Operators of server halls want temperature, humidity and heat faults logged at every rack, around the clock, without sending a technician down each aisle. They need a data centre patrol robot: a self-driving wheeled machine that carries air, thermal, video and RFID asset-tag sensing past the racks, shows a technician the way to a rack, and returns to charge by itself.

It works indoors at 15 to 35 °C, among people, on raised floors of 600 mm tiles, where a tile may be lifted. Tyres must not mark the floor or build up static.

The existing dock has three sprung contacts, 25 mm apart and 196 mm above the floor. The outer two charge a 25.6 V battery at 20 A; the middle one is a pilot.

The maker builds special machines in small series. It has its own machine, sheet metal and assembly shops, and regional suppliers for casting, moulding, forming, printing, extrusions, coating and circuit boards.

| Target | Value |
|---|---|
| Output | 30 a year |
| Cost | €12,000 a robot; €20,000 tooling in all |
| Footprint | at most 700 × 700 mm; turns on the spot in a 1,200 mm aisle |
| Height | at most 2,000 mm, for doors |
| Mass | at most 60 kg |
| Speed | 2 km/h on patrol, 5 km/h top |
| Ramp | drives and parks on 1:12 |
| Running time | 8 h at 83 W average |
| Recharge | at most 2 h |
| Air readings | three heights, lowest under 0.4 m, highest over 1.5 m |
| Video | rack fronts, floor to 2.0 m |
| Asset tags | racks on both sides |
| Lifted tile | stops short, ahead and in reverse |
| Push | 50 N at 1.5 m from any side lifts no wheel |
| Covers | take a hand's 100 N |
| Emergency stop | ISO 13850, stop category 1 |

The designer's answer:

**A tall machine on a small floor area**

The brief asks for sensors above 1.5 m on a base of at most 700 mm, so I settle stability first. I plan on 50 kg, 490 N, with everything heavy at the bottom.

A two-wheeled balancer has the smallest base, but it needs its motors to stay upright, and an emergency stop must take them away. A middle axle with castors at both ends gives a longer base. On a rigid frame, though, a low tile under the axle would leave the drive wheels hanging, so they would need springing. I choose two driven wheels and one trailing castor: three points always touch, and the robot turns about the middle of its axle. The track is 496 mm and the castor's pivot is 325 mm behind the axle. The tail reaches 425 mm back, so a turn sweeps about 850 mm.

For the height, a closed cabinet would put its shell and frame high up. A single mast is strong enough, but it needs side arms to bring antennas toward both racks. I use a slim loop, 1,800 mm high, whose legs stand at the body's flanks. It carries two tag antennas in each leg, and its cross panel holds a climate probe and two floor sensors. Its core is one aluminium tube, 25 × 2 mm, clamped to the frame at 468 and 868 mm. If someone pulls the top with 200 N while others hold the robot by its upper frame, each leg sees 100 N × 0.9 m = 90 N m. Over a section modulus of 770 mm³ that is about 117 MPa, which 6063-T6 stands, as it yields at 170 MPa or more.

**Drives that carry no weight on their gearboxes**

On a 1:12 ramp the slope takes 41 N, rolling about 10 N, and accelerating at 0.5 m/s² another 25 N. At a tyre radius of 172 mm that is 6.5 N m a wheel. A 100 W motor of 0.32 N m through 35:1 at 85% gives 9.5 N m. At 3,000 rpm the 344 mm wheel runs at 5.6 km/h.

Hanging the wheel on the gearbox's 14 mm shaft would be cheapest. The tyre's middle is 106 mm from the gearbox face, however. With the whole robot on one wheel, 490 N × 0.106 m = 52 N m, or 193 MPa of reversing stress in a keyed shaft. So each wheel has its own steel stub axle in two 6004 bearings, 39 mm apart in a turned housing. The same load puts 490 × 46 / 39 = 578 N on the outer bearing, little against its static rating of about 5,000 N. A jaw coupling rated 16 N m passes only torque. The axle height also lets the 60 mm gearbox lie 9 mm above a flat chassis tray.

The tyres are bought, foam-filled, non-marking and static-dissipative, on split rims. Printed guards follow them at 4 mm over the tread and 3 mm at the sides, to keep fingers out.

**Stopping before the hole**

I estimate the centre of mass at 350 mm high and 110 mm behind the axle. Braking then lifts the castor at 490 × 110 / 350, about 150 N. The drivers therefore limit braking to 100 N. Spring brakes on the motors hold the parked robot and back up the drivers. With gear friction they give 2 × 0.15 × 35 / 0.85 / 0.172 = 72 N, against 41 N on the ramp.

From 5 km/h the spring brakes need 0.35 m to act and 0.67 m to stop, 1.02 m in all. Two sensors low in the nose see only 590 mm ahead of the axle. That suits patrol speed, kept also in turns and on ramps: the stop takes 250 mm, or 390 down 1:12. Two more look down from the cross panel and meet the wheels' tracks 1,170 mm ahead. Two under the tail look behind the castor and allow reversing at 0.2 m/s on the level.

The stop button works through a safety relay. It orders a controlled stop, and 0.8 s later it drops the drives' contactor and the relay that feeds the brake coils and safe torque off. One knob on the rear console releases both brakes through a Bowden cable, so a flat robot can be rolled away.

**Energy and heat**

Eight hours at 83 W is 664 Wh. A 25.6 V, 30 Ah lithium iron phosphate pack holds 768 Wh. Computer, radios, sensors, screen, fan, lamps, relays and brake coils take about 64 W, which leaves 19 W for rolling and losses. The pack's 7.6 kg stands low over the castor. An 80 mm fan blows through a duct to vents in the rear shell; even at half its 64 m³/h the air warms by only about 8 K.

**Frame, skins and thirty a year**

The floor is a 5 mm steel tray, since weight there helps. Two 10 mm aluminium side plates carry the drives and stand on dowels; the rear dowel sits in a slot so that hole spacing may scatter. A 3 mm aluminium deck closes this box. Four 20 mm slot profiles rise from it and hold shelves at 500 and 710 mm and a top deck at 900 mm. Sheet parts are laser-cut and bent, which needs no tools of their own.

The tooling limit decides the skins. An injection mould for one body shell could use up the €20,000. Vacuum forming in ABS needs one simple tool a shape, and asks for draft, rounded edges and openings routed afterwards. The loop's front and rear covers come off the same tool. Parts with pockets, ledges or inserts, such as guards, console and brackets, are printed. The rims are spun, and the bearing housings turned from bar. Motors, drivers, castor, camera dome and sensors are bought.

**Leads, assembly and service**

Power leads run over the deck and down through it to the drives, signals go up the frame, and the leads of the loop's antennas and sensors run inside its legs. The camera head pans 170° each way, so its leads lie in about four loose turns in a cup beneath it.

The chassis is built first, then the deck, shelves and cap. The loop is completed on the bench, lowered on and clamped from inside. Shells, belly and wheels follow. Front and rear shells unscrew from outside; the console stands on the frame, so the rear shell has no leads. The camera head lifts out through the dome's opening. The cap is the awkward one: it comes off only after the loop.

**Check against the brief**

- Footprint: met, 602 × 609 mm; turning circle about 850 mm.
- Height: met, 1,800 mm.
- Mass: about 50 kg by estimate; the ballast and other additions called for below must share the 10 kg to spare; to be weighed.
- Speed and ramp: met by calculation, with 9.5 N m against 6.5 and 72 N of holding against 41. At 60 kg the needs rise by a fifth, to 7.8 N m and 49 N.
- Running time: met on paper with a new pack, 768 Wh against 664; once faded below 87% it must be replaced; the 83 W is to be tested with the added cameras, floor sensors and scanners running.
- Recharge: 30 Ah / 20 A = 1.5 h; the taper at the end is to be tested.
- Dock: met, three contacts 25 mm apart and 196 mm high. Whether the dock clears the scanner's ledge, 36 mm further forward, is to be asked of the buyer.
- Guiding and self-charging: the rear screen faces a follower and a laser scanner looks ahead; the navigation isn't shown and has to be worked out.
- Floor: the drive tyres and the castor are bought non-marking and static-dissipative, since a plain polyurethane tread on the castor could charge itself as it rolls.
- Hall at 35 °C: about 43 °C inside by the estimate above; to be tested.
- Air readings: met, at 280, 1,120 and 1,700 mm.
- Asset tags: antennas face both sides at 745 and 1,490 mm; reading range to be tested.
- Heat faults: missed on the way past a rack, as the thermal camera is fixed in the nose and looks ahead. Thermal cameras must face both sides; their number and aim have to be worked out.
- Video: met upward, where 2.0 m takes 58° of the 90° tilt from mid-aisle. Missed low down: square to a rack the cap cuts the view at about 12° below level, so from mid-aisle rows under some 0.9 m are seen only obliquely on approach. The legs also hide part of the pan. A fixed camera low in each flank must show those rows; its angle of view has to be worked out.
- Lifted tile: met straight ahead on the level by calculation at 50 kg, 1,020 against 1,170 mm, for a hole that reaches a tyre's middle; one that takes only a tyre's edge goes unseen. Turns are to be tested. In reverse it is 65 against 76 mm on the level if the hole's edge lies square to the robot, which is thin; to be tested. Missed down the ramp, where that stop takes 82 mm, and if it backs toward a corner: the beams meet the floor 496 mm apart, and the castor between them can reach the hole first. The rear beams must reach beyond the stop down the ramp, and further floor sensors must watch the castor's path in reverse and, both ways, each tyre's inner and outer edge, since on the wider track called for below an open tile can lie between the present beams; their aim has to be worked out.
- Push: missed. From behind, 490 × 110 / 1,500 = 36 N lifts the castor, and from the side about 48 N is enough with the castor badly turned. A nose roller would only catch the robot after it had begun to tip, so I leave it out. The track must grow and the castor move back, within the 700 mm, with low ballast at the tail out of the 10 kg to spare; the sizes have to be worked out for every direction of push and castor angle. The turn grows with them, and at 60 kg so does the stop from 5 km/h, to 0.35 + 0.67 × 60 / 50 = 1.15 m. All floor beams must therefore reach further, the rear ones also by as much as the castor moves. None of the changes called for in this list is in the model below yet; it is not released without them.
- Covers at 100 N: to be tested. Work among people: missed. There is no bumper, and the scanner and ultrasonic sensors that the robot relies on are not safety-rated. To protect people, safety-rated scanners at nose and tail, on their own self-resetting safety relay, must take this over. Their fields must switch with speed and direction, so that the robot can still turn in the aisle and dock, and each must be longer than its stop, the relay's delay included; their places and fields have to be worked out, and they need more room and money.
- Emergency stop: laid out for category 1; to be assessed. At 60 kg the controlled stop from 5 km/h takes 0.1 + 1.39 × 60 / 100 = 0.93 s, so the safety relay's delay must then grow from 0.8 to 1 s.
- Output: the processes suit 30 a year.
- Cost: not costed; robot and tooling must both be reckoned before release, additions included. Formed skins, the shared loop tool, printing and bought drives serve it.

design.py (build123d, millimetres) builds the pieces and their assembly, and ends with product, the parts list, where each made piece names the folder of its shop programs. Part 1 of 4:

FILE: design.py
"""A data centre patrol robot: two driven wheels, a castor, a formed body and a tall sensor loop."""
import math
from functools import cache

from build123d import *


SIDES = (-1, 1)  # left and right, as seen from the front
LOW, HIGH = (Align.CENTER, Align.CENTER, Align.MIN), (Align.CENTER, Align.CENTER, Align.MAX)
CLEAR = {2: 2.4, 2.5: 2.9, 3: 3.4, 4: 4.5, 5: 5.5, 6: 6.6, 8: 9}  # clearance holes
PITCH = {2: 0.4, 2.5: 0.45, 3: 0.5, 4: 0.7, 5: 0.8, 6: 1, 8: 1.25}
CLINCH_HOLE, STANDOFF_HOLE, INSERT_HOLE, PILOT = {4: 5.4, 5: 6.4}, 4.2, 5, 2.4  # for clinch nuts, M3 standoffs, M4 inserts, 2.9 tapping screws
DOWEL_PRESS, DOWEL_SLIP = 3.97, 4.03  # reamed, for 4 m6 dowels
DOWEL_SLOT, DOWEL_DEEP = (6, 4.05), 9  # the second dowel of a pair stands in a milled slot, so long and so wide
PLAIN_WASHER, HEAVY_WASHER, SPRING_WASHER, WEDGE_WASHER = (4.3, 9, 0.8), (5.3, 15, 2), (6.1, 11.8, 1.6), (8.7, 16.6, 2)  # bore, outside, thickness
M5_WASHER = (5.3, 10, 1)
GLUE = 0.15  # bond line

# Body. Rows are (z, half width, depth to the front, depth to the rear, slope of the section); the front is -y.
MID_Y = 90  # the body's widest line and the loop's middle plane, behind the axle
WALL, SEAM_GAP, SHELL_EDGE = 3, 1, 26
BELLY_Z, SEAM_Z, CAP_Z, TOP_Z, TOP_SLOPE = 70, 318, 915, 1010, 14
SEAM, SHOULDER = (194, 250, 335), (173, 171, 162)
BELLY = ((BELLY_Z, 140, 128, 262, 0), (72, 153, 146, 277, 0), (80, 164, 166, 290, 0), (93, 172, 185, 299, 0), (112, 178, 204, 307, 0), (140, 182, 220, 313, 0),
         (175, 185, 231, 318, 0), (220, 188, 240, 324, 0), (270, 191, 246, 330, 0), (SEAM_Z, *SEAM, 0), (345, 195.5, 252, 338, 0))
TRUNK = ((290, 194, 251, 338, 0), (SEAM_Z, *SEAM, 0), (410, 193, 245, 308, 0), (500, 190, 235, 260, 0), (590, 187, 222, 216, 0), (680, 183, 208, 189, 0),
         (760, 180, 196, 176, 0), (840, 176, 183, 168, 0), (CAP_Z, *SHOULDER, 0), (945, 171.5, 164, 160, 0))
CAP = tuple((z, *sizes, TOP_SLOPE * (z - CAP_Z) / (TOP_Z - CAP_Z)) for z, *sizes in (
    (905, 173.5, 172, 163), (CAP_Z, *SHOULDER), (930, 172.3, 169.3, 160.7), (945, 171.6, 167.6, 159.3), (960, 170.7, 165.8, 157.4), (977, 168.8, 163, 154),
    (992, 165, 158, 148.5), (1002, 159, 150.5, 141.5), (1008, 150, 141, 133), (TOP_Z, 138, 129, 122)))
HEAD_Y, TILT_Z = 32, 1024  # the centre of the dome and of the camera: ahead of the loop, so that it looks past the legs at the racks
DOME_R, DOME_WALL, DOME_FLANGE, DOME_HOLE_R, DOME_PCD, DOME_RING = 70, 2, (81, 3), 68, 152, (83, 8)  # flange and ring: radius and thickness
BAND_Z, BAND_H, BAND_SLOPE, BAND_T = 333, 34, 10, 6.5  # BAND_Z: its lower edge on the middle plane

# Fittings of the front
PLATE_Z, PLATE_W, PLATE_L, PLATE_T, PLATE_R, PLATE_PROUD = 752, 62, 196, 10, 9, 2
GRILLE_Y, GRILLE_R, GRILLE_SLOT, GRILLE_ARC, DOT_Y, DOT_D = 64, 17, 7, 40, 91, 5
PORT_Y, PORT_D, MIC_Y, MIC_D, MIC_SLOT_Y, MIC_SLOT = -6, 22, -68, 12, -64, (36, 7)
PLATE_BEVEL, PLATE_BREAK = 1, 0.3  # chamfers on the outline and round the openings
PLATE_SCREWS = [(x, y) for x in (-22, 22) for y in (25, -85)]
MOUNT_T, SPEAKER_PITCH, THERMAL_PITCH, NIGHT_PITCH = 8, 32, 36, 30
BEZEL_Z, BEZEL_D, BEZEL_BORE, BEZEL_L, BEZEL_LIP, BEZEL_PROUD, BEZEL_PCD, WINDOW_D = 521, 84, 58, 14, 4, 3, 74, 62
LAMP_X, LAMP_Z, LAMP_D, LAMP_T, LAMP_SEAT = 156, 504, 16, 4, 1.5
LAMP_OUTLINE = ((-58, -2), (-44, 14), (20, 22), (42, 14), (36, -26), (4, -22), (-44, -13))
SCANNER_Y, SCANNER_Z, SCANNER_D, SCANNER_H, SCANNER_PITCH = -156, 334, 48, 40, 30
FASCIA_Z, FASCIA_HALF, FASCIA_BACK = (325, 376), (63, 56), -122  # lower and upper edge
SCANNER_SEAT, SEAT_TONGUE, SEAT_FOOT, SCANNER_SEAT_SCREWS = 44, 6, (-132, -110), ((-14, -120), (14, -120))  # its width; the foot from y to y
SONAR_X, SONAR_Z, SONAR = 41, 353, (14, 26, 22)
CONTACT_Z, CONTACT_X, CONTACT_D, CONTACT_L, CONTACT_BLOCK, BLOCK_R, BLOCK_PITCH = 196, (-25, 0, 25), 12, 30, (104, 24, 15), 3, 88
CONTACT_SHANK, CONTACT_RELIEF, CONTACT_R, CONTACT_SLOT, RING_T, RING_WIRE = 9, (4.6, 2), 4, (1.5, 2), 1, (26.5, 2.8)
CONTACT_NUT, NUT_FLATS, NUT_SHANK_D, NUT_PROUD, NUT_THREAD, BLOCK_GROOVE = 18, 12, 10, 0.2, 13, (74, 12.2, 3)

# Fittings of the rear
CONSOLE_Z, CONSOLE, CONSOLE_Y, CONSOLE_T, SCREEN_Z, SCREEN, SCREEN_PITCH = 795, 160, 224, 6, 826, (122, 70), (134, 74)
CONSOLE_FLANGE, CONSOLE_SCREWS = (178, 194), (100, 178)
CONSOLE_LEG, CONSOLE_FOOT, CONSOLE_LEG_Z = (8, 30), 6, (735, 855)  # a leg is so thick and so high
SWITCH_Z, SWITCH_X, SWITCH_HOLE = 750, (-60, -26, 8, 54), 22.5  # reset button, USB socket, brake release, isolator
ISOLATOR, ISOLATOR_POLES, RELEASE_TRAVEL, RELEASE_DEEP = (40, 40, 28), ((-11, 0), (11, 0)), 20, 36
VENT_Z, VENT, VENT_PITCH, VENTS = 650, (100, 8), 14, 6
DUCT, DUCT_WALL = (108, 86), 2
STOP_AT, HIGH_PROBE_Z, MID_PROBE_Z, LOW_PROBE_AT, PROBE_HOLE, PROBE_NECK, PROBE_L = (-110, 1005), 1700, 1120, (130, 280), 12.5, 12, 40
REAR_SONAR_X, REAR_SONAR_Z, REAR_SONAR_D, REAR_SONAR_L = (-150, 0, 150), 240, 18, 22
STOP_TRAVEL, STOP_NUT, STOP_NECK, STOP_DEEP = 5, (29, 6), 13, 47
LUG_H, LUG_FOOT, LUG_WALL, FRONT_LUG_H = 34, 6, 10, 64
FRONT_LUG, REAR_LUG, TOP_LUG = (10, 50, 153, 188), (230, 270, 130, 175), (8, 38, 100, 162)  # from y to y, and from x to x
FRONT_LUG_SCREWS, REAR_LUG_SCREWS, TOP_LUG_SCREWS = ((163, 20), (163, 40)), ((140, 240), (140, 260)), ((110, 15), (110, 31))
FRONT_RIB_SCREWS, REAR_RIB_SCREWS = ((-40, -30), (40, -30)), ((-50, 200), (50, 200))
FLANK_SCREW_Y, FLANK_SCREW_Z, FLANK_SEAT, FLANK_Z = (-25, 25), 265, 6, (197, 312)
SHELL_SCREW_X, SHELL_SCREW_Z, CAP_SCREW_X, CAP_SCREW_Z = (-55, 55), 907, (-80, -28, 28, 80), 925

# Loop. Across a leg, u runs inward from its outer face.
HEIGHT, LOOP_HALF, LEAN, LOOP_R, LOOP_DEPTH = 1800, 163, 2.4, 52, 56
FACE_W, TOP_BAR, COVER_T, COVER_R, COVER_DRAFT, COVER_SKIRT = 26, 34, 2.5, 6, 3, 24  # the skirt is trimmed off after forming
WHITE_Z, FOOT_Z, PANEL_Z, PANEL_GAP = 628, 344, 1668, 2
BLADE_Z, BLADE_TIP, BLADE_R, BLADE_ANGLE, BLADE_T, BLADE_SIDE = 935, 62, 10, 27, 2, 35
CORE_U, CORE_D, CORE_WALL, CORE_R, CORE_Z, CORE_PILOT = 20, 25, 2, 50, 435, 2.8
CLAMP_Z, CLAMP_T, CLAMP_H, CLAMP_BORE, CLAMP_SLIT, CLAMP_PITCH, CLAMP_TAP = (468, 868), 32, 30, CORE_D + 0.1, 1.5, 35, (13, 9)
SADDLE_Z, SADDLE_H, SADDLE_SEAT, COVER_SCREW_U, PANEL_SCREW_U, BLOCK_X = (1070, 1350, 1630), 20, 42, 16, 48, 65
SIDE_SCREW_Y, SIDE_SEAT, SIDE_PILOT, SPIGOT_H, SPIGOT_SCREW = 18, (13, 21.5), 11.5, 18, 10  # the screws in the covers' outer walls, and their seats, from the middle plane
ANTENNA_Z, ANTENNA, ANTENNA_Y = (745, 1490), (20, 190, 3.2), 11.5  # ANTENNA_Y: ahead of the loop's middle plane
INSIDE = LOOP_DEPTH - 2 * COVER_T

# Wheels and their drives
WHEEL_D, WHEEL_W, TRACK, WHEEL_SHOULDER = 344, 94, 496, 28
RIM_D, RIM_FLANGE_D, RIM_T, RIM_BEND, BEAD_W, RIM_PCD, TYRE_GRIP = 203, 226, 3, 4, 72, 160, 1.5
HUB_CAP_T, HUB_CAP_CROWN, HUB_CAP_PITCH, POST_D = 2, 5, 16, 26
AXLE_Z = WHEEL_D / 2
GUARD_T, GUARD_EDGE_R, GUARD_GAP, GUARD_SIDE_GAP, GUARD_SKIRT_R, GUARD_WEB_R = 3, 1.2, 4, 3, 136, 60  # no fingertip enters these gaps
GUARD_ARC = (-50, 80)  # from upright to its front end, and to its rear end
GUARD_FOOT_X, GUARD_FOOT_W, GUARD_FOOT_Z, GUARD_POCKET, GUARD_RIM, GUARD_SEAT, ACCESS_HOLE = 185, 92, (232, 298), 5, 5, 9, 12
GUARD_X = (TRACK - WHEEL_W) / 2 - GUARD_SIDE_GAP - GUARD_T  # its inner face
SIDE_X, SIDE_T, SIDE_Y, RECESS_D, RECESS = 142, 10, (-42, 215), 66, 2
SIDE_WINDOW_AT, SIDE_WINDOW = (132, 224), (120, 124)
GEAR_D, GEAR_L, GEAR_SPIGOT, GEAR_PCD, SHAFT_D, RATIO = 60, 52, 40, 52, 14, 35
MOTOR_L, BRAKE_L, ENCODER_L, MOTOR_TORQUE, MOTOR_RPM, GEAR_EFFICIENCY = 44, 25, 15, 0.32, 3000, 0.85
BRAKE_TORQUE, LEVER_L, LEVER_T, LEVER_SWING = 0.15, 50, 3, 12
COUPLING_X, COUPLING_HUB, COUPLING_GAP, KEY = 150, 11, 13, (5, 10)
BEARING_BORE, BEARING_D, BEARING_W, BEARING_X, JOURNAL_D = 20, 42, 12, (196, 235), 20.01  # 6004-2RS on a k6 journal
HOUSING_FLANGE_D, HOUSING_FLANGE, HOUSING_PCD, HOUSING_D, NOSE_D, NOSE_X, SEAL_SEAT = 98, 8, 84, 56, 50, 252, 5
CLIP_D, CLIP_GROOVE, CLIP_T = 44.5, 1.85, 1.75  # DIN 472, 42 x 1.75
HUB_X, HUB_D, HUB_T, HUB_PCD, HUB_SPIGOT, HUB_NOTCH, POST_X, NUT_H = 262, 86, 8, 70, 40, 12, 288, 9.6
HOUSING_X, AXLE_X = SIDE_X + SIDE_T, COUPLING_X + COUPLING_HUB + COUPLING_GAP
RIM_DEPTH = (HUB_X - (TRACK - BEAD_W) / 2 + RIM_T, (TRACK + BEAD_W) / 2 - HUB_X - RIM_T)  # inner half, outer half

# Chassis and frame
TRAY_Z, TRAY_T, TRAY_NOSE_Y, TRAY_NOSE, TRAY_TAIL_Y, TRAY_TAIL = 128, 5, -105, 112, 370, 150
TRAY_SCREW_Y, DOWEL_Y, DECK_SCREW_Y, POST_AT = (60, 130, 200), (95, 165), (-25, 85, 200), ((120, 45), (120, 195))
CASTOR_D = 100  # wheel diameter
CASTOR_W = 32  # tread width
CASTOR_H = 128  # total height, floor to plate top
CASTOR_PL = 100  # plate length
CASTOR_PW = 85  # plate width
CASTOR_PT = 3  # plate thickness
CASTOR_HX = 80  # bolt holes apart, along the plate's length
CASTOR_HY = 60  # bolt holes apart, along its width
CASTOR_HOLE = 9  # bolt hole
CASTOR_OFF = 38  # axle behind the swivel axis
CASTOR_HUB = 44  # hub length, between the fork's legs
CASTOR_AXLE = 10  # axle bolt
CASTOR_T = 2.5  # fork sheet thickness
CASTOR_RACE = 64  # diameter of the swivel bearing
CASTOR_RH = 10  # height of the swivel bearing
CASTOR_Y, CASTOR_HOLES, WELL_R, WELL_END_Y, WELL_CORNER, AXLE_SLOT = 325, (CASTOR_HX, CASTOR_HY), 92, 393, 30, 104
SEAT_Y, SEAT, SEAT_SCREWS = 281, (196, 174, 10), ((-80, 210), (80, 210))
BATTERY_Y, BATTERY, BAR_Y, BAR_W, BAR_SCREW_X = 283, (197, 166, 210), 300, 30, 124
PAD, PAD_X, PAD_SQUEEZED, TERMINAL_AT, TERMINAL_H, FUSE_X, FUSE_H = (40, 30, 10), 72, 7.4, (70, -62), 4, (30, 55), 26  # FUSE_X: main fuse, charge fuse
DATA_AT, DATA_H = (-30, -28), 10  # the battery's data socket
SHEET, THIN = 3, 2
DECK_Z, SHELF_Z, TOP_DECK_Z, SHELF_W, SHELF_LIP, SHELF_SCREW, WING_W = 319, (500, 710), 900, 224, 32, 20, 60  # upper faces
UPRIGHT, UPRIGHT_BORE, UPRIGHT_X, UPRIGHT_Y = 20, 4.2, 100, 95
UPRIGHT_SIDE = ((9, 10), (3.1, 10), (3.1, 8.2), (5.5, 8.2), (5.5, 6.6), (2.8, 3.9), (-2.8, 3.9), (-5.5, 6.6), (-5.5, 8.2), (-3.1, 8.2), (-3.1, 10), (-9, 10))
GROMMET_AT, GROMMET_HOLE, DECK_VENT_Y = ((-52, 94), (52, 94)), 40, (-100, -80, -60)
FLOOR_Z = TRAY_Z + TRAY_T
BATTERY_Z = FLOOR_Z + SEAT[2]
UPRIGHT_L = TOP_DECK_Z - SHEET - DECK_Z
SHELF_HALF = UPRIGHT_Y - UPRIGHT / 2

# Electrics: where each unit stands, and the pitch of its screws
DRIVER_AT, DRIVER_PITCH = ((-62, 118), (62, 118)), (56, 112)
FRONT_SENSOR_AT, REAR_SENSOR_AT, SENSOR_POST = (100, -88), (85, 300), 25  # the floor sensors on the right
FLOOR_SENSOR_PITCH, FLOOR_SENSOR_EAR, FLOOR_SENSOR_EYE, FLOOR_SENSOR_AIM, FLOOR_WINDOW_D = (30, 0), 4, 14, 62, 24
FAR_SENSOR_X, FAR_SENSOR_RISE, FAR_SENSOR_AIM, FAR_SENSOR_HOLE = 62, 13, 37, 15  # the eye's place over the cross panel's floor; the beam's angle from upright
WEDGE, WEDGE_SCREWS = (40, 20, 24), ((-7, 16.5), (7, 16.5))  # its width, its back behind the eye, its height
TRAY_GROMMET_AT, TRAY_HOLE, RELEASE_HOLE_AT, RELEASE_HOLE = (0, 160), 20, (84, -LEVER_L), 16
CONTACTOR_AT, CONTACTOR_PITCH = ((-44, 155), (44, 155)), (58, 0)
RELAY_AT, FUSES_AT, RAIL_PITCH = (-112, 90), (112, 90), (0, 96)
PRECHARGE_AT, PRECHARGE_PITCH = (0, 96), (0, 60)  # on the deck
BRAKE_RELAY_AT, SHUNT_AT = (0, 88), (120, 120)  # on the tray
POWER_AT, POWER_BOARD, CONTROL_AT, CONTROL_BOARD, STANDOFF_L = (0, 12), (150, 90), (64, 90), (80, 130), 12
BOARD_T, BOARD_R, BOARD_EDGE, BOARD_HOLE = 1.6, 3, 5, 3.2
COMPUTER_AT, VESA, SOCKET_PITCH = (-42, 90), (100, 100), 19
ROUTER_AT, READER_AT, RADIO_PITCH = (-52, 90), (52, 90), (70, 124)
POWER_PLUGS = {"battery": (62, 12), "relay": (-62, 12), "computer": (-48, -36), "router": (-34, -36), "screen": (14, -36), "control": (32, -36), "reader": (48, -36)}
CONTROL_PLUGS = {name: (x, y) for x, names in ((-29, ("supply", "relay", "left lamp", "sonars", "speaker", "servos", "fan", "computer")),
                                               (29, ("right lamp", "upper probes", "battery", "pilot", "floor sensors", "CAN", "belly", "debug")))
                 for name, y in zip(names, (-48, -36, -24, -12, 12, 24, 36, 48))}
FAN_Z, FAN, FAN_BORE, FAN_PITCH = 652, (80, 25), 76, (71.5, 71.5)

# Camera head
STAND_Z, STAND_R, STAND_RIM_Z, STAND_WALL, STAND_PCD, STAND_EAR = 952, 48, 972, 2.5, 108, 6
HATCH_Y, HATCH, HEAD_GROMMET_Y, COIL_R, COIL_PITCH = 140, (132, 70), 36, 37, 12
SERVO, SERVO_NOSE, SERVO_PITCH, HORN, HORN_D, HORN_PCD = (20, 34, 26), 9.5, (14, 26), 2, 16, 12
CRADLE_X, CAMERA, CAMERA_PITCH, YOKE_W, YOKE_TIE_X = -21, (32, 58, 40), (0, 26), 24, 36
TILT_COIL_R, TILT_COIL_PITCH, TILT_COIL_TURNS, CRADLE_TIE_X, CRADLE_END_X = 18.5, 5, 3, 19.5, 26  # the camera lead's loose turns about the tilt axis
PAN_Z, ARM_X = STAND_Z + SERVO[2] + HORN, CRADLE_X - HORN - SERVO[2]
SERVO_MID = SERVO_NOSE - SERVO[1] / 2


def sin(degrees):
    return math.sin(math.radians(degrees))


def cos(degrees):
    return math.cos(math.radians(degrees))


def tan(degrees):
    return math.tan(math.radians(degrees))


def grid(centre, pitch):
    """The corners of a hole pattern; two holes where one pitch is 0."""
    return sorted({(centre[0] + i * pitch[0] / 2, centre[1] + j * pitch[1] / 2) for i in SIDES for j in SIDES})


def circle(pcd, count=4, start=45):
    return [(pcd / 2 * cos(start + 360 * k / count), pcd / 2 * sin(start + 360 * k / count)) for k in range(count)]


def both(points):
    """Points on the right, and their mirror images on the left."""
    return [(side * x, y) for side in SIDES for x, y in points]


def board_holes(centre, size):
    """At the corners, and in the middle of the long edges."""
    w, h = (side - 2 * BOARD_EDGE for side in size)
    return grid(centre, (w, h)) + grid(centre, (0, h) if w > h else (w, 0))


def drill(points, d, plane=Plane.XY, depth=None):
    """Holes square to a plane: right through, or so deep below it."""
    with BuildSketch(plane, mode=Mode.PRIVATE) as holes:
        with Locations(*points):
            Circle(d / 2)
    extrude(holes.sketch, amount=-(depth or HEIGHT), both=not depth, mode=Mode.SUBTRACT)


def turned(profile, radii=()):
    """A half section about Z from (radius, z) corners; radii rounds corners by their number."""
    with BuildSketch(Plane.XZ, mode=Mode.PRIVATE) as section:
        Polygon(*profile, align=None)
        for k, r in dict(radii).items():
            fillet(section.vertices().sort_by_distance((*profile[k], 0))[0], r)
    return section.sketch


def bent(plane, points, t, radius=None):
    """The edge of a bent sheet, from the corners of its middle line; the inner radius is one thickness, unless given."""
    with BuildSketch(plane, mode=Mode.PRIVATE) as section:
        with BuildLine(mode=Mode.PRIVATE) as middle:
            FilletPolyline(*points, radius=(radius or t) + t / 2)
        trace(middle.line, line_width=t)
    return section.sketch


def symmetric(half):
    """A polygon from its corners on the +y side."""
    return Polygon(*[(x, -y) for x, y in half], *half[::-1], align=None)


def mirrored(part, about=Plane.YZ):
    with BuildPart() as other:
        add(part)
        mirror(about=about, mode=Mode.REPLACE)
    return other.part


# ---------------------------------------------------------------- the skin

def ring(z, half, front, rear, slope):
    """36 points round the body; the section grows fuller toward the floor."""
    power, points = 2.2 + (max(SEAM_Z - z, 0) / 330) ** 3, []
    for angle in range(0, 360, 10):
        reach = (abs(cos(angle)) ** power + abs(sin(angle)) ** power) ** (-1 / power)
        y = (rear if angle < 180 else front) * sin(angle) * reach
        points.append(Vector(half * cos(angle) * reach, MID_Y + y, z + y * tan(slope)))
    return points


@cache
def skin(rows, grow=0):
    """The solid through the rows, grown square to its surface; the belly's floor and the cap's top move with it."""
    rings, wires, flat = [ring(*row) for row in rows], [], {BELLY: 0, CAP: len(CAP) - 1}.get(rows)
    for i, points in enumerate(rings):
        up, moved = Vector(0, -sin(rows[i][4]), cos(rows[i][4])), []
        for j, point in enumerate(points):
            out = (points[(j + 1) % 36] - points[j - 1]).cross(rings[min(i + 1, len(rows) - 1)][j] - rings[max(i - 1, 0)][j]).normalized()
            if i == flat:
                out = up if i else -up
            elif i in (0, len(rows) - 1):
                out -= up * out.dot(up)
                out /= out.dot(out)
            moved.append(point + out * grow)
        wires.append(Wire([Edge.make_spline(moved, periodic=True, parameters=list(range(37)))]))
    return Solid.make_loft(wires)


def hit(rows, grow, origin, way):
    """Where a ray meets the skin, and the normal there."""
    return next((p, n) for p, n in skin(rows, grow).faces().sort_by(SortBy.AREA)[-1].find_intersection_points(Axis(origin, way)) if n.dot(Vector(way)) > 0)


@cache
def on_skin(rows, x, z, way):
    """The tangent plane at x, z on the front (way -1) or the rear (1): z points out and y up."""
    point, normal = hit(rows, 0, (x, MID_Y, z), (0, way, 0))
    return Plane(point, x_dir=Vector(0, 0, 1).cross(normal), z_dir=normal)


def wall_heights(rows, grow, plane, d):
    rim = [plane.from_local_coords((x, y, -20)) for x, y in circle(d, 12, 0)]
    return [plane.to_local_coords(hit(rows, grow, p, plane.z_dir)[0]).Z for p in rim]


def collar_seat(rows, plane, hole):
    """Where a collar comes to bear on the curved wall, round a hole of this diameter."""
    return plane.offset(max(wall_heights(rows, 0, plane, hole)))


def nut_seat(rows, plane, d):
    """Where a nut of this diameter comes to bear inside the curved wall."""
    return plane.offset(min(wall_heights(rows, -WALL, plane, d))).location * Rot(180, 0, 0)


def seen_from(plane, rows, grow):
    return skin(rows, grow).moved(plane.location.inverse())


def between(z0, z1, y0=-400, y1=600, x0=-300, x1=300):
    return Solid.make_box(x1 - x0, y1 - y0, z1 - z0, Plane((x0, y0, z0)))


def plate_plane():
    return on_skin(TRUNK, 0, PLATE_Z, -1).offset(PLATE_PROUD)


def bezel_plane():
    return on_skin(TRUNK, 0, BEZEL_Z, -1).offset(BEZEL_PROUD)


def lamp_plane(side):
    return on_skin(TRUNK, side * LAMP_X, LAMP_Z, -1)


def flank_planes(lug, z):
    """Where the left and the right screw go through a shell into such a lug."""
    return [Plane(point, z_dir=normal) for point, normal in (hit(TRUNK, 0, (0, sum(lug[:2]) / 2, z), (side, 0, 0)) for side in SIDES)]


def front_screw_planes():
    """Above the wheels and under the cap, close to the legs"""
    return flank_planes(FRONT_LUG, DECK_Z + FRONT_LUG_H - 11) + flank_planes(TOP_LUG, SHELL_SCREW_Z)


def shell_screw_planes():
    return [on_skin(TRUNK, x, SHELL_SCREW_Z, 1) for x in SHELL_SCREW_X] + flank_planes(REAR_LUG, DECK_Z + LUG_H - 15)


def rear_sonar_planes():
    return [on_skin(BELLY, x, REAR_SONAR_Z, 1) for x in REAR_SONAR_X]


def floor_sensor_places():
    """Two hang under the deck and two under the tray's tail. Each is turned to look at the floor on a wheel's track: 590 ahead of the axle, and behind the castor.

    They serve on patrol and in reverse."""
    places = []
    for (x, y), z, way in ((FRONT_SENSOR_AT, DECK_Z - SHEET - SENSOR_POST, -1), (REAR_SENSOR_AT, TRAY_Z, 1)):
        outward = math.degrees(math.asin((TRACK / 2 - x) / ((z - FLOOR_SENSOR_EYE) * tan(FLOOR_SENSOR_AIM))))
        places += [Pos(side * x, y, z) * Rot(0, 0, 90 + way * (90 - side * outward)) * Rot(180, 0, 0) for side in SIDES]
    return places


def wedge_places():
    """On the cross panel's floor, each under a far sensor's eye and turned so that its beam meets a wheel's track 1,170 ahead of the axle.

    That is further than any stop from top speed, and less than a tile beyond the near beams"""
    z = PANEL_Z + COVER_T
    outward = math.degrees(math.asin((TRACK / 2 - FAR_SENSOR_X) / ((z + FAR_SENSOR_RISE) * tan(FAR_SENSOR_AIM))))
    return [Pos(side * FAR_SENSOR_X, MID_Y - 1, z) * Rot(0, 0, side * outward) for side in SIDES]


FAR_SENSOR = Pos(0, 0, FAR_SENSOR_RISE) * Rot(180 - FAR_SENSOR_AIM - FLOOR_SENSOR_AIM, 0, 0) * Rot(0, 0, 180) * Pos(0, 0, -FLOOR_SENSOR_EYE)  # on its wedge


def on_wedges(points):
    """In x and y."""
    return [tuple((place * Pos(*point)).position)[:2] for place in wedge_places() for point in points]


def floor_sensor_screws(first, last):
    """In x and y."""
    return [tuple((place * Pos(*point)).position)[:2] for place in floor_sensor_places()[first - 1:last] for point in grid((0, 0), FLOOR_SENSOR_PITCH)]


def floor_window_planes():
    """Where the floor sensors' beams leave the belly"""
    beams = [Plane(place * Pos(0, 0, FLOOR_SENSOR_EYE) * Rot(-FLOOR_SENSOR_AIM, 0, 0)) for place in floor_sensor_places()]
    return [Plane(point, z_dir=normal) for point, normal in (hit(BELLY, 0, beam.origin, beam.z_dir) for beam in beams)]


def cap_screw_planes():
    return [on_skin(CAP, x, CAP_SCREW_Z, 1) for x in CAP_SCREW_X]


def dome_screw_planes():
    return [Plane(DOME.location * Pos(*point)) for point in circle(DOME_PCD)]


def console_screw_planes():
    return [on_skin(TRUNK, x, z, 1) for x, z in grid((0, CONSOLE_Z), CONSOLE_SCREWS)]


def pierce(planes, d, depth=WALL + 3):
    """Holes square to the skin."""
    with Locations(*[plane.offset(1) for plane in planes]):
        Cylinder(d / 2, depth + 1, align=HIGH, mode=Mode.SUBTRACT)


TOP = Plane((0, MID_Y, TOP_Z), x_dir=(1, 0, 0), z_dir=(0, -sin(TOP_SLOPE), cos(TOP_SLOPE)))
DOME_RISE = TOP.to_local_coords(Vector(0, HEAD_Y, TILT_Z)).Z
DOME = TOP.shift_origin(Vector(0, HEAD_Y, TILT_Z) - TOP.z_dir * DOME_RISE)
BAND = Plane((0, MID_Y, BAND_Z), x_dir=(1, 0, 0), z_dir=(0, -sin(BAND_SLOPE), cos(BAND_SLOPE)))


def fascia_outline(grow=0, low=FASCIA_Z[0]):
    with BuildSketch(mode=Mode.PRIVATE) as outline:
        flare = (FASCIA_HALF[0] - FASCIA_HALF[1]) / (FASCIA_Z[1] - FASCIA_Z[0])
        half = [(FASCIA_HALF[0] + grow + flare * (FASCIA_Z[0] - z), z) for z in (low, FASCIA_Z[1] + grow)]
        Polygon(*half, *[(-x, z) for x, z in half[::-1]], align=None)
        fillet(outline.vertices().group_by(Axis.Y)[-1], 6 + grow)
    return outline.sketch


def front_windows():
    """The front shell's openings for plate, bezel and scanner, in x and z."""
    plate, bezel = plate_plane().offset(-4), bezel_plane().offset(-6)
    with BuildSketch(mode=Mode.PRIVATE) as windows:
        with Locations((0, plate.origin.Z)):
            RectangleRounded(PLATE_W + 1.5, PLATE_L * plate.y_dir.Z + 2, PLATE_R + 0.5)
        with Locations((0, bezel.origin.Z)):
            Circle(BEZEL_D / 2 + 1)
        add(fascia_outline(0.5, SEAM_Z - 12))
    return windows.sketch


def rear_windows():
    """The rear shell's openings for the console and the fan's air, in x and z"""
    with BuildSketch(mode=Mode.PRIVATE) as windows:
        with Locations((0, CONSOLE_Z)):
            RectangleRounded(CONSOLE + 1, CONSOLE + 1, 12.5)
        with Locations((0, VENT_Z)), GridLocations(0, VENT_PITCH, 1, VENTS):
            SlotOverall(*VENT)
    return windows.sketch


def castor_well():
    """The belly's opening for the castor, which also lets the air in"""
    with BuildSketch(mode=Mode.PRIVATE) as well:
        left, right = both([(WELL_R * cos(WELL_CORNER), CASTOR_Y + WELL_R * sin(WELL_CORNER))])
        with BuildLine():
            ThreePointArc(right, (0, WELL_END_Y), left)
            ThreePointArc(left, (0, CASTOR_Y - WELL_R), right)
        make_face()
        fillet(well.vertices(), 20)
    return well.sketch


def axle_slot(inset=0):
    """In y and z: open to the top, so that the belly drops past the bearing housings"""
    with BuildSketch(mode=Mode.PRIVATE) as slot:
        with Locations((0, AXLE_Z)):
            Circle(AXLE_SLOT / 2 - inset)
            Rectangle(AXLE_SLOT - 2 * inset, SEAM_Z + 10 - inset - AXLE_Z, align=(Align.CENTER, Align.MIN))
    return slot.sketch


def dome_window():
    """The dome's round hole in the sloping top, in x and y."""
    with BuildSketch(mode=Mode.PRIVATE) as window:
        with Locations((0, DOME.origin.Y)):
            Ellipse(DOME_HOLE_R, DOME_HOLE_R * cos(TOP_SLOPE))
    return window.sketch


def leg_notches():
    """Where the loop's legs pass through the cap, in x and y."""
    nose, r = leg_x(TOP_Z) - BLADE_TIP + BLADE_R, BLADE_R + 1.5
    root = (nose - r * sin(BLADE_ANGLE), r * cos(BLADE_ANGLE))
    mouth = (SHOULDER[0] + 20, root[1] + (SHOULDER[0] + 20 - root[0]) * tan(BLADE_ANGLE))
    with BuildSketch(mode=Mode.PRIVATE) as notches:
        with BuildLine():
            half = [(x, MID_Y + y) for x, y in (root, mouth)]
            Polyline(*half, *[(x, 2 * MID_Y - y) for x, y in half[::-1]])
            ThreePointArc(half[0], (nose - r, MID_Y), (root[0], MID_Y - root[1]))
        make_face()
        mirror(about=Plane.YZ)
    return notches.sketch


def shell_room(way):
    """The box that the front (-1) or the rear (1) shell is trimmed to."""
    return between(SEAM_Z + SEAM_GAP, CAP_Z - SEAM_GAP, *sorted((MID_Y + way * SHELL_EDGE, MID_Y + way * 400)))


def make_front_shell():
    with BuildPart() as shell:
        add(skin(TRUNK))
        add(shell_room(-1), mode=Mode.INTERSECT)
        add(skin(TRUNK, -WALL), mode=Mode.SUBTRACT)
        extrude(Plane.XZ * front_windows(), amount=300, dir=(0, -1, 0), mode=Mode.SUBTRACT)
        pierce([lamp_plane(side) for side in SIDES], LAMP_D + 1)
        pierce(front_screw_planes(), CLEAR[4])
    return shell.part


def make_rear_shell():
    with BuildPart() as shell:
        add(skin(TRUNK))
        add(shell_room(1), mode=Mode.INTERSECT)
        add(skin(TRUNK, -WALL), mode=Mode.SUBTRACT)
        extrude(Plane.XZ * rear_windows(), amount=500, dir=(0, 1, 0), mode=Mode.SUBTRACT)
        pierce(shell_screw_planes() + console_screw_planes(), CLEAR[4])
    return shell.part


def make_belly():
    with BuildPart() as belly:
        add(skin(BELLY))
        add(between(0, SEAM_Z), mode=Mode.INTERSECT)
        add(skin(BELLY, -WALL), mode=Mode.SUBTRACT)
        extrude(castor_well(), amount=TRAY_Z, dir=(0, 0, 1), mode=Mode.SUBTRACT)
        extrude(Plane.YZ * axle_slot(), amount=TRACK, both=True, mode=Mode.SUBTRACT)
        drill([(x, CONTACT_Z) for x in CONTACT_X], CONTACT_D + 1, Plane.XZ.offset(300), 300)
        drill(both(POST_AT), CLEAR[5], Plane.XY.offset(TRAY_Z), TRAY_Z)
        pierce([on_skin(BELLY, *LOW_PROBE_AT, 1)], PROBE_HOLE)
        pierce(rear_sonar_planes(), REAR_SONAR_D + 0.5)
        pierce(floor_window_planes(), FLOOR_WINDOW_D, 4 * WALL)
    return belly.part


ACCESS_HOLES = circle(RIM_PCD, 8, 22.5)  # in the rims: the guard's screws are driven through them
GUARD_SCREWS = sorted((y, AXLE_Z + z) for y, z in ACCESS_HOLES[1:3])  # in y and z


def guard_foot(grow=0):
    """In y and z"""
    with BuildSketch(mode=Mode.PRIVATE) as foot:
        with Locations((0, sum(GUARD_FOOT_Z) / 2)):
            RectangleRounded(GUARD_FOOT_W + 2 * grow, GUARD_FOOT_Z[1] - GUARD_FOOT_Z[0] + 2 * grow, 6 + grow)
    return foot.sketch


@cache
def make_flank_cover_right():
    """It closes the belly's slot behind the wheel and stays on the side plate; its pocket locates the wheel guard"""
    half, inner, pocket = AXLE_SLOT / 2 - SEAM_GAP, Plane.YZ.offset(HOUSING_X), Plane.YZ.offset(GUARD_FOOT_X)
    with BuildPart() as cover:
        add(between(FLANK_Z[0], SEAM_Z, -half, half, HOUSING_X))
        add(skin(BELLY), mode=Mode.INTERSECT)
        add(skin(BELLY, -WALL) & between(FLANK_Z[1], CAP_Z), mode=Mode.SUBTRACT)  # room for the deck
        add(between(GUARD_FOOT_Z[0] - GUARD_RIM, GUARD_FOOT_Z[1] + GUARD_RIM, -half, half, HOUSING_X, GUARD_FOOT_X + GUARD_POCKET))
        extrude(pocket * guard_foot(0.2), amount=2 * GUARD_POCKET, dir=(1, 0, 0), mode=Mode.SUBTRACT)
        drill(GUARD_SCREWS, INSERT_HOLE, pocket, 9)
        drill([(0, AXLE_Z)], HOUSING_FLANGE_D + 4, inner)
        drill([(y, FLANK_SCREW_Z) for y in FLANK_SCREW_Y], CLEAR[4], inner)
        drill([(y, FLANK_SCREW_Z) for y in FLANK_SCREW_Y], PLAIN_WASHER[1] + 1, inner.offset(FLANK_SEAT + 50), 50)
    return cover.part


def make_flank_cover_left():
    return mirrored(make_flank_cover_right())


def guard_section(grow, inner_r, outer_r):
    """In x and radius: the room round the tyre's tread and shoulders, grown by so much, down to these radii on its two sides."""
    half, crown = WHEEL_W / 2 + GUARD_SIDE_GAP + grow, WHEEL_D / 2 + GUARD_GAP + grow
    with BuildSketch(mode=Mode.PRIVATE) as section:
        Polygon(*[(TRACK / 2 + x, r) for x, r in ((-half, inner_r), (0, inner_r), (0, outer_r), (half, outer_r), (half, crown), (-half, crown))], align=None)
        fillet(section.vertices().group_by(Axis.Y)[-1], WHEEL_SHOULDER + GUARD_SIDE_GAP + grow)
    return section.sketch


@cache
def make_wheel_guard_right():
    """The glossy shell over a wheel, on which the white leg ends. It follows tread and shoulders at an even gap right to its ends, so that nothing is drawn in."""
    def radial(angle):
        return Plane((0, 0, AXLE_Z), x_dir=(1, 0, 0), z_dir=(0, -cos(angle), sin(angle)))

    axle, seat = Axis((0, 0, AXLE_Z), (-1, 0, 0)), Plane.YZ.offset(GUARD_FOOT_X + GUARD_SEAT)
    with BuildPart() as step:  # under the leg's foot
        with BuildSketch(Plane(leg(1, FOOT_Z - SEAM_GAP))):
            with Locations((30, 0)):
                RectangleRounded(60, LOOP_DEPTH, COVER_R)
        extrude(amount=-75)
        add(between(0, CAP_Z, x0=GUARD_X + SEAM_GAP), mode=Mode.INTERSECT)
    with BuildPart() as guard:
        revolve(radial(GUARD_ARC[0]) * guard_section(GUARD_T, GUARD_WEB_R, GUARD_SKIRT_R), axle, GUARD_ARC[1] - GUARD_ARC[0])
        add(step.part)
        revolve(radial(180) * guard_section(0, GUARD_WEB_R - 10, GUARD_WEB_R - 5), axle, mode=Mode.SUBTRACT)
        front, *_, rear = guard.faces().filter_by(GeomType.PLANE).filter_by(Axis.X, reverse=True).sort_by(Axis.Y)
        fillet([edge for edge in front.edges() + rear.edges() if edge.length > GUARD_T + 1], GUARD_EDGE_R)
        extrude(Plane.YZ.offset(GUARD_FOOT_X) * guard_foot(), amount=GUARD_X + GUARD_T - GUARD_FOOT_X, dir=(1, 0, 0))
        drill(GUARD_SCREWS, CLEAR[4], seat, GUARD_SEAT)
        drill(GUARD_SCREWS, PLAIN_WASHER[1] + 1, seat.offset(10), 10)
    return guard.part


def make_wheel_guard_left():
    return mirrored(make_wheel_guard_right())


def make_cap():
    with BuildPart() as cap:
        add(skin(CAP))
        add(between(CAP_Z, HEIGHT), mode=Mode.INTERSECT)
        add(skin(CAP, -WALL), mode=Mode.SUBTRACT)
        extrude(dome_window(), amount=HEIGHT, dir=(0, 0, 1), mode=Mode.SUBTRACT)
        extrude(leg_notches(), amount=HEIGHT, dir=(0, 0, 1), mode=Mode.SUBTRACT)
        pierce(cap_screw_planes() + dome_screw_planes(), CLEAR[4])
        pierce([on_skin(CAP, *STOP_AT, 1)], SWITCH_HOLE)
    return cap.part


def make_dome():
    """A camera dome whose ball runs on past its equator; z = 0 is the cap's top."""
    with BuildPart() as dome:
        Cylinder(*DOME_FLANGE, align=LOW)
        with Locations((0, 0, DOME_RISE)):
            Sphere(DOME_R)
            Sphere(DOME_R - DOME_WALL, mode=Mode.SUBTRACT)
        split(bisect_by=Plane.XY)
        drill(circle(DOME_PCD), CLEAR[4])
    return dome.part


def make_dome_ring():
    """Bonded under the cap; its inserts take the dome's screws"""
    with BuildPart() as ring:
        Cylinder(*DOME_RING, align=HIGH)
        drill([(0, 0)], 2 * DOME_HOLE_R)
        drill(circle(DOME_PCD), INSERT_HOLE)
    return ring.part


def make_band():
    def rows(*steps, nose=0):
        return tuple((BAND_Z + h, SEAM[0] + out, SEAM[1] + out + nose, SEAM[2] + out, BAND_SLOPE) for h, out in steps)

    crown = rows(*[(k * BAND_H / 4, BAND_T - 0.3 * (k - 2) ** 2) for k in range(5)], nose=SEAM_GAP)
    with BuildPart() as band:
        add(seen_from(BAND, crown, 0))
        add(between(0, CAP_Z, y1=MID_Y - LOOP_DEPTH / 2 - SEAM_GAP).moved(BAND.location.inverse()), mode=Mode.INTERSECT)
        add(seen_from(BAND, rows((-2, GLUE), (BAND_H + 2, GLUE)), 0), mode=Mode.SUBTRACT)
        add(seen_from(BAND, tuple((z, *SEAM, 0) for z in (AXLE_Z, SEAM_Z + SEAM_GAP)), 0.8), mode=Mode.SUBTRACT)  # the belly's rim slides down inside it
        for side in SIDES:  # its ends are eased, so that the front shell slides out between the wheel guards
            across = Plane((0, 0, AXLE_Z), x_dir=(side, 0, 0), z_dir=(0, -side, 0))
            extrude(BAND.location.inverse() * (across * guard_section(GUARD_T + SEAM_GAP, GUARD_WEB_R, GUARD_SKIRT_R)), amount=MID_Y, both=True, mode=Mode.SUBTRACT)
    return band.part


# ---------------------------------------------------------------- fittings of the shells

def plate_openings():
    with BuildSketch(mode=Mode.PRIVATE) as openings:
        for k in range(4):  # loudspeaker grille
            SlotArc(CenterArc((0, GRILLE_Y), GRILLE_R, 90 * k - GRILLE_ARC / 2, GRILLE_ARC), GRILLE_SLOT)
        with Locations((0, PORT_Y)):  # open port: no plastic passes the thermal camera's band
            Circle(PORT_D / 2)
        with Locations((0, MIC_SLOT_Y)):
            SlotOverall(*MIC_SLOT, rotation=90)
        with Locations((0, MIC_Y)):
            Circle(MIC_D / 2)
    return openings.sketch


def make_sensor_plate():
    with BuildPart() as plate:
        with BuildSketch():
            RectangleRounded(PLATE_W, PLATE_L, PLATE_R)
        extrude(amount=-PLATE_T)
        chamfer(plate.edges().group_by(Axis.Z)[-1], PLATE_BEVEL)
        extrude(plate_openings(), amount=PLATE_T, both=True, mode=Mode.SUBTRACT)
        drill([(0, DOT_Y)], DOT_D)
        chamfer(plate.faces().sort_by(Axis.Z)[-1].inner_wires().edges(), PLATE_BREAK)
        drill(PLATE_SCREWS, 3, Plane.XY.offset(6 - PLATE_T), 6)
    return plate.part


def make_sensor_mount():
    """Bonded inside the front shell; it carries the plate, loudspeaker, thermal camera and microphone"""
    with BuildPart() as mount:
        with BuildSketch(Plane.XY.offset(-PLATE_T - MOUNT_T)):
            RectangleRounded(PLATE_W + 26, PLATE_L + 26, PLATE_R + 8)
        extrude(amount=PLATE_T + MOUNT_T)
        add(seen_from(plate_plane(), TRUNK, -WALL - GLUE), mode=Mode.INTERSECT)
        with BuildSketch(Plane.XY.offset(-PLATE_T)):
            RectangleRounded(PLATE_W + 0.6, PLATE_L + 0.6, PLATE_R)
        extrude(amount=PLATE_T, mode=Mode.SUBTRACT)
        drill([(0, GRILLE_Y)], 37)
        drill([(0, PORT_Y)], PORT_D)
        drill([(0, MIC_Y)], 10)
        drill(PLATE_SCREWS, CLEAR[3])
        drill(grid((0, GRILLE_Y), (SPEAKER_PITCH, SPEAKER_PITCH)) + grid((0, PORT_Y), (THERMAL_PITCH, 0)), PILOT)
    return mount.part


BEZEL_PROFILE = ((WINDOW_D / 2 + 0.1, -BEZEL_L), (BEZEL_D / 2, -BEZEL_L), (BEZEL_D / 2, -2), (BEZEL_D / 2 - 2, 0), (BEZEL_BORE / 2 + 2, 0), (BEZEL_BORE / 2, -2),
                 (BEZEL_BORE / 2, -BEZEL_LIP), (WINDOW_D / 2 + 0.1, -BEZEL_LIP))


def make_round_bezel():
    with BuildPart() as bezel:
        revolve(turned(BEZEL_PROFILE), Axis.Z)
        drill(circle(BEZEL_PCD, 3, 90), 3, Plane.XY.offset(6 - BEZEL_L), 6)
    return bezel.part


def make_camera_window():
    with BuildPart() as window:
        Cylinder(WINDOW_D / 2, THIN, align=LOW)
    return window.part


def make_floor_window():
    """An infrared filter that closes the belly before a front floor sensor; the rear ones face the floor and stay open"""
    with BuildPart() as window:
        Cylinder(FLOOR_WINDOW_D / 2 - GLUE, THIN, align=HIGH)
    return window.part


def make_camera_mount():
    """Bonded inside the front shell; it carries the round bezel and the night camera"""
    with BuildPart() as mount:
        Cylinder(BEZEL_D / 2 + 12, BEZEL_L + MOUNT_T, align=HIGH)
        add(seen_from(bezel_plane(), TRUNK, -WALL - GLUE), mode=Mode.INTERSECT)
        Cylinder(BEZEL_D / 2 + 0.3, BEZEL_L, align=HIGH, mode=Mode.SUBTRACT)
        drill([(0, 0)], 30)
        drill(circle(BEZEL_PCD, 3, 90), CLEAR[3])
        drill(grid((0, 0), (NIGHT_PITCH, NIGHT_PITCH)), PILOT)
    return mount.part


@cache
def make_lamp_pod_right():
    with BuildPart() as pod:
        with BuildSketch():
            with BuildLine():
                Spline(*LAMP_OUTLINE, periodic=True)
            make_face()
        extrude(amount=25, both=True)
        add(seen_from(lamp_plane(1), TRUNK, LAMP_T), mode=Mode.INTERSECT)
        add(seen_from(lamp_plane(1), TRUNK, GLUE), mode=Mode.SUBTRACT)
        drill([(0, 0)], LAMP_D + 0.3)
        with Locations((0, 0, LAMP_SEAT)):
            Cylinder(LAMP_D / 2 + 3.3, LAMP_T, align=LOW, mode=Mode.SUBTRACT)
    return pod.part


def make_lamp_pod_left():
    return mirrored(make_lamp_pod_right())


def scanner_seat_outline(grow=0):
    """In x and y: round under the scanner, square on the deck"""
    with BuildSketch(mode=Mode.PRIVATE) as outline:
        with Locations((0, SCANNER_Y)):
            Circle(SCANNER_SEAT / 2 + grow)
            Rectangle(SCANNER_SEAT + 2 * grow, SEAT_FOOT[1] - SCANNER_Y, align=(Align.CENTER, Align.MIN))
        fillet(outline.vertices().group_by(Axis.Y)[-1], 3)
    return outline.sketch


def make_scanner_seat():
    """It stands on the deck and sets the scan plane, so that the front shell comes off without moving the scanner"""
    under = Plane.XY.offset(SCANNER_Z - SEAT_TONGUE)
    with BuildPart() as seat:
        extrude(Plane.XY.offset(DECK_Z) * scanner_seat_outline(), amount=SCANNER_Z - DECK_Z, dir=(0, 0, 1))
        add(between(DECK_Z, under.origin.Z, y1=SEAT_FOOT[0]), mode=Mode.SUBTRACT)
        drill(grid((0, SCANNER_Y), (SCANNER_PITCH, 0)), CLEAR[3])
        drill(grid((0, SCANNER_Y), (SCANNER_PITCH, 0)), 6.5, under.offset(SHEET), SHEET)
        drill(SCANNER_SEAT_SCREWS, CLEAR[4])
    return seat.part


def make_scanner_fascia():
    """It slides over the scanner and its seat, and touches neither."""
    back = Plane.XZ.offset(-FASCIA_BACK)
    with BuildPart() as flange:
        add(between(DECK_Z + 0.5, FASCIA_Z[1] + 14, y1=FASCIA_BACK, x0=-FASCIA_HALF[0] - 12, x1=FASCIA_HALF[0] + 12))
        add(skin(TRUNK, -WALL - GLUE), mode=Mode.INTERSECT)
    with BuildPart() as fascia:
        extrude(back * fascia_outline(), amount=80, dir=(0, -1, 0))
        add(skin(TRUNK, LAMP_T), mode=Mode.INTERSECT)
        add(flange.part)
        with Locations((0, SCANNER_Y, FASCIA_Z[0])):
            Cylinder(SCANNER_D / 2 + 4, SCANNER_Z - FASCIA_Z[0], align=LOW)  # the ledge under the scanner
        block(0, SCANNER_Y, SCANNER_Z - SEAM_GAP, (SCANNER_D + 4, 80, SCANNER_H + 4), Mode.SUBTRACT)
        extrude(Plane.XY.offset(SCANNER_Z - SEAT_TONGUE - SEAM_GAP) * scanner_seat_outline(SEAM_GAP), amount=2 * SEAT_TONGUE, dir=(0, 0, 1), mode=Mode.SUBTRACT)
        add(between(DECK_Z, SCANNER_Z, SEAT_FOOT[0] - SEAM_GAP, 0, -SCANNER_SEAT / 2 - SEAM_GAP, SCANNER_SEAT / 2 + SEAM_GAP), mode=Mode.SUBTRACT)
        with BuildSketch(back):
            with Locations(*both([(SONAR_X, SONAR_Z)])):
                Rectangle(SONAR[0] + 2 * GLUE, SONAR[1] + 2 * GLUE)
        extrude(amount=80, mode=Mode.SUBTRACT)
    return fascia.part


FRAME_BACK, CONSOLE_FEET = MID_Y + UPRIGHT_Y + UPRIGHT / 2, both([(UPRIGHT_X, z) for z in CONSOLE_LEG_Z])

def make_console():
    """The recessed panel for screen and switches. It stands on the rear uprights and keeps its leads when the rear shell comes off"""
    back = Plane((0, CONSOLE_Y, CONSOLE_Z), x_dir=(-1, 0, 0), z_dir=(0, 1, 0))
    with BuildPart() as flange:
        with BuildSketch(back):
            RectangleRounded(*CONSOLE_FLANGE, 20)
        extrude(amount=80)
        add(skin(TRUNK, -WALL - GLUE), mode=Mode.INTERSECT)
    with BuildPart() as console:
        with BuildSketch(back):
            RectangleRounded(CONSOLE, CONSOLE, 12)
        extrude(amount=80)
        add(skin(TRUNK, 1), mode=Mode.INTERSECT)
        add(flange.part)
        for x, z in CONSOLE_FEET:
            inner, outer, end = (math.copysign(v, x) for v in (CONSOLE_FLANGE[0] / 2 - CONSOLE_LEG[0], CONSOLE_FLANGE[0] / 2, UPRIGHT_X + UPRIGHT / 2))
            add(between(z - CONSOLE_LEG[1] / 2, z + CONSOLE_LEG[1] / 2, FRAME_BACK, CONSOLE_Y, *sorted((inner, outer))))
            add(between(z - CONSOLE_LEG[1] / 2, z + CONSOLE_LEG[1] / 2, FRAME_BACK, FRAME_BACK + CONSOLE_FOOT, *sorted((inner, end))))
        drill(CONSOLE_FEET, CLEAR[5], Plane.XZ)
        with BuildSketch(back.offset(CONSOLE_T)):
            RectangleRounded(CONSOLE - 2 * WALL, CONSOLE - 2 * WALL, 9)
        extrude(amount=80, mode=Mode.SUBTRACT)
        with BuildSketch(back):
            with Locations((0, SCREEN_Z - CONSOLE_Z)):
                Rectangle(SCREEN[0] + 1, SCREEN[1] + 1)
        extrude(amount=CONSOLE_T, mode=Mode.SUBTRACT)
        drill([(x, SWITCH_Z) for x in SWITCH_X], SWITCH_HOLE, Plane.XZ)
        drill(grid((0, SCREEN_Z - CONSOLE_Z), SCREEN_PITCH), PILOT, back)
        pierce(console_screw_planes(), INSERT_HOLE, WALL + LUG_WALL)
    return console.part


FAN_FACE_Y = MID_Y + SHELF_HALF + FAN[1]


def make_fan_duct():
    """It leads all of the fan's air to the vents"""
    face = Plane((0, FAN_FACE_Y, FAN_Z), x_dir=(-1, 0, 0), z_dir=(0, 1, 0))
    with BuildPart() as duct:
        with BuildSketch(face):
            RectangleRounded(*DUCT, 4)
        extrude(amount=120)
        add(skin(TRUNK, -WALL - SEAM_GAP), mode=Mode.INTERSECT)
        with BuildSketch(face.offset(SHEET)):
            RectangleRounded(DUCT[0] - 2 * DUCT_WALL, DUCT[1] - 2 * DUCT_WALL, 2)
        extrude(amount=120, mode=Mode.SUBTRACT)
        drill([(0, 0)], FAN_BORE, face)
        drill(grid((0, 0), FAN_PITCH), CLEAR[4], face)
    return duct.part


def shell_bracket(z, room, screws, inserts=(), height=LUG_H):
    """An angle that stands on a deck and follows the inside of the covers"""
    with BuildPart() as hollow:
        add(skin(TRUNK, -WALL - LUG_WALL))
        add(between(z + LUG_FOOT, z + height + 5), mode=Mode.INTERSECT)
    with BuildPart() as bracket:
        add(between(z, z + height, *room))
        add(skin(TRUNK, -WALL - GLUE), mode=Mode.INTERSECT)
        add(hollow.part, mode=Mode.SUBTRACT)
        drill(screws, CLEAR[4], Plane.XY.offset(z + LUG_FOOT), LUG_FOOT)
        if inserts:
            pierce(inserts, INSERT_HOLE, WALL + LUG_WALL + 2)
    return bracket.part


@cache
def make_front_lug_right():
    return shell_bracket(DECK_Z, FRONT_LUG, FRONT_LUG_SCREWS, front_screw_planes()[1:2], FRONT_LUG_H)


def make_front_lug_left():
    return mirrored(make_front_lug_right())


@cache
def make_top_lug_right():
    return shell_bracket(TOP_DECK_Z, TOP_LUG, TOP_LUG_SCREWS, front_screw_planes()[3:])


def make_top_lug_left():
    return mirrored(make_top_lug_right())


@cache
def make_rear_lug_right():
    return shell_bracket(DECK_Z, REAR_LUG, REAR_LUG_SCREWS, shell_screw_planes()[3:])


def make_rear_lug_left():
    return mirrored(make_rear_lug_right())


def make_front_rib():
    return shell_bracket(TOP_DECK_Z, (-400, -20, -70, 70), FRONT_RIB_SCREWS)


def make_rear_rib():
    return shell_bracket(TOP_DECK_Z, (191, 600, -90, 90), REAR_RIB_SCREWS, shell_screw_planes()[:2] + cap_screw_planes())


# ---------------------------------------------------------------- the loop

def leg_x(z):
    return LOOP_HALF + (HEIGHT - z) * tan(LEAN)


def leg(side, z):
    """On a leg's outer face at height z: x is u, z runs up the leg."""
    return Pos(0, MID_Y) * Rot(0, 0, 90 + 90 * side) * Pos(-leg_x(z), 0, z) * Rot(0, LEAN, 0)


def on_leg(z, u, up=0):
    """x and z of a point in the right leg."""
    point = (leg(1, z) * Pos(u, 0, up)).position
    return point.X, point.Z


def arch(side, top, radius, low):
    """The loop's outline in x and z, so far in from its sides and from its top."""
    with BuildSketch(mode=Mode.PRIVATE) as outline:
        half = [(leg_x(z) - side, z) for z in (low, HEIGHT - top)]
        Polygon(*half, *[(-x, z) for x, z in half[::-1]], align=None)
        fillet(outline.vertices().group_by(Axis.Y)[-1], radius)
    return outline.sketch


def loop_window():
    return arch(FACE_W, TOP_BAR, LOOP_R - FACE_W, WHITE_Z - 15)


def cover_form(inset):
    """The solid under a loop cover's outer (0) or inner face; y = 0 is the loop's middle plane."""
    with BuildPart() as form:
        edge = inset - COVER_SKIRT * tan(COVER_DRAFT)
        extrude(Plane.XZ.offset(-COVER_SKIRT) * arch(edge, edge, LOOP_R - edge, WHITE_Z - 20), amount=LOOP_DEPTH / 2 + COVER_SKIRT - inset, taper=COVER_DRAFT)
        fillet(form.faces().sort_by(Axis.Y)[0].edges(), COVER_R - inset)
    return form.part


def cover_screws():
    """The rear cover's screws in x and z: into the upper clamps, then into saddles and panel blocks."""
    return both([on_leg(CLAMP_Z[1], CLAMP_TAP[0], k * CLAMP_TAP[1]) for k in SIDES]), both([on_leg(z, COVER_SCREW_U) for z in SADDLE_Z] + [(BLOCK_X, HEIGHT - COVER_SCREW_U)])


def wall_u(y, inset=COVER_T):
    """A loop cover's outer wall, so far from the middle plane: its inner face, or with no inset its outer one."""
    return inset + abs(y) * tan(COVER_DRAFT)


SEAT_EDGE = [(wall_u(y), y) for y in SIDE_SEAT] + [(wall_u(SIDE_SEAT[1]) + INSIDE / 2 - SIDE_SEAT[1], INSIDE / 2)]  # what lies against that wall and clears its corner, in u and y


def side_screw(way, up=0):
    """Square to the outer wall, before (-1) or behind (1) the middle plane, in a frame whose x is u."""
    return Plane((wall_u(SIDE_SCREW_Y, 0), way * SIDE_SCREW_Y, up), z_dir=(-cos(COVER_DRAFT), way * sin(COVER_DRAFT), 0)).location


def spigot_screws(way):
    """The lower ends of the front (-1) or the rear (1) cover are screwed to the white covers' spigots"""
    return [leg(side, WHITE_Z) * side_screw(-side * way, SPIGOT_SCREW) for side in SIDES]


def front_cover_screws():
    """The front face stays plain: the screws go through the outer wall, into the upper clamps, then into saddles, panel blocks and spigots"""
    return ([leg(side, CLAMP_Z[1]) * side_screw(side, CLAMP_TAP[1]) for side in SIDES],
            [leg(side, z) * side_screw(side) for side in SIDES for z in SADDLE_Z] + [place * side_screw(-1) for place in block_places()] + spigot_screws(-1))


def on_cover(places):
    """Places on the robot, as planes of the front cover's own frame."""
    return [Plane(Pos(0, -MID_Y) * place) for place in places]


@cache
def loop_cover():
    with BuildPart() as cover:
        add(cover_form(0))
        add(between(WHITE_Z + SEAM_GAP, HEIGHT + 5, y1=-SEAM_GAP / 2), mode=Mode.INTERSECT)
        add(cover_form(COVER_T), mode=Mode.SUBTRACT)
        extrude(Plane.XZ * loop_window(), amount=LOOP_DEPTH, both=True, mode=Mode.SUBTRACT)
    return cover.part


def make_loop_cover_front():
    with BuildPart() as cover:
        add(loop_cover())
        pierce(on_cover(sum(front_cover_screws(), [])), CLEAR[3])
    return cover.part


def mid_probe_hole():
    """In the rear cover's own x and z; it comes to lie on the right leg"""
    x, z = on_leg(MID_PROBE_Z, COVER_SCREW_U)
    return -x, z


def make_loop_cover_rear():
    with BuildPart() as cover:
        add(loop_cover())
        pierce(on_cover(spigot_screws(-1)), CLEAR[3])
        drill(sum(cover_screws(), []), CLEAR[3], Plane.XZ)
        drill([mid_probe_hole()], PROBE_HOLE, Plane.XZ)
    return cover.part
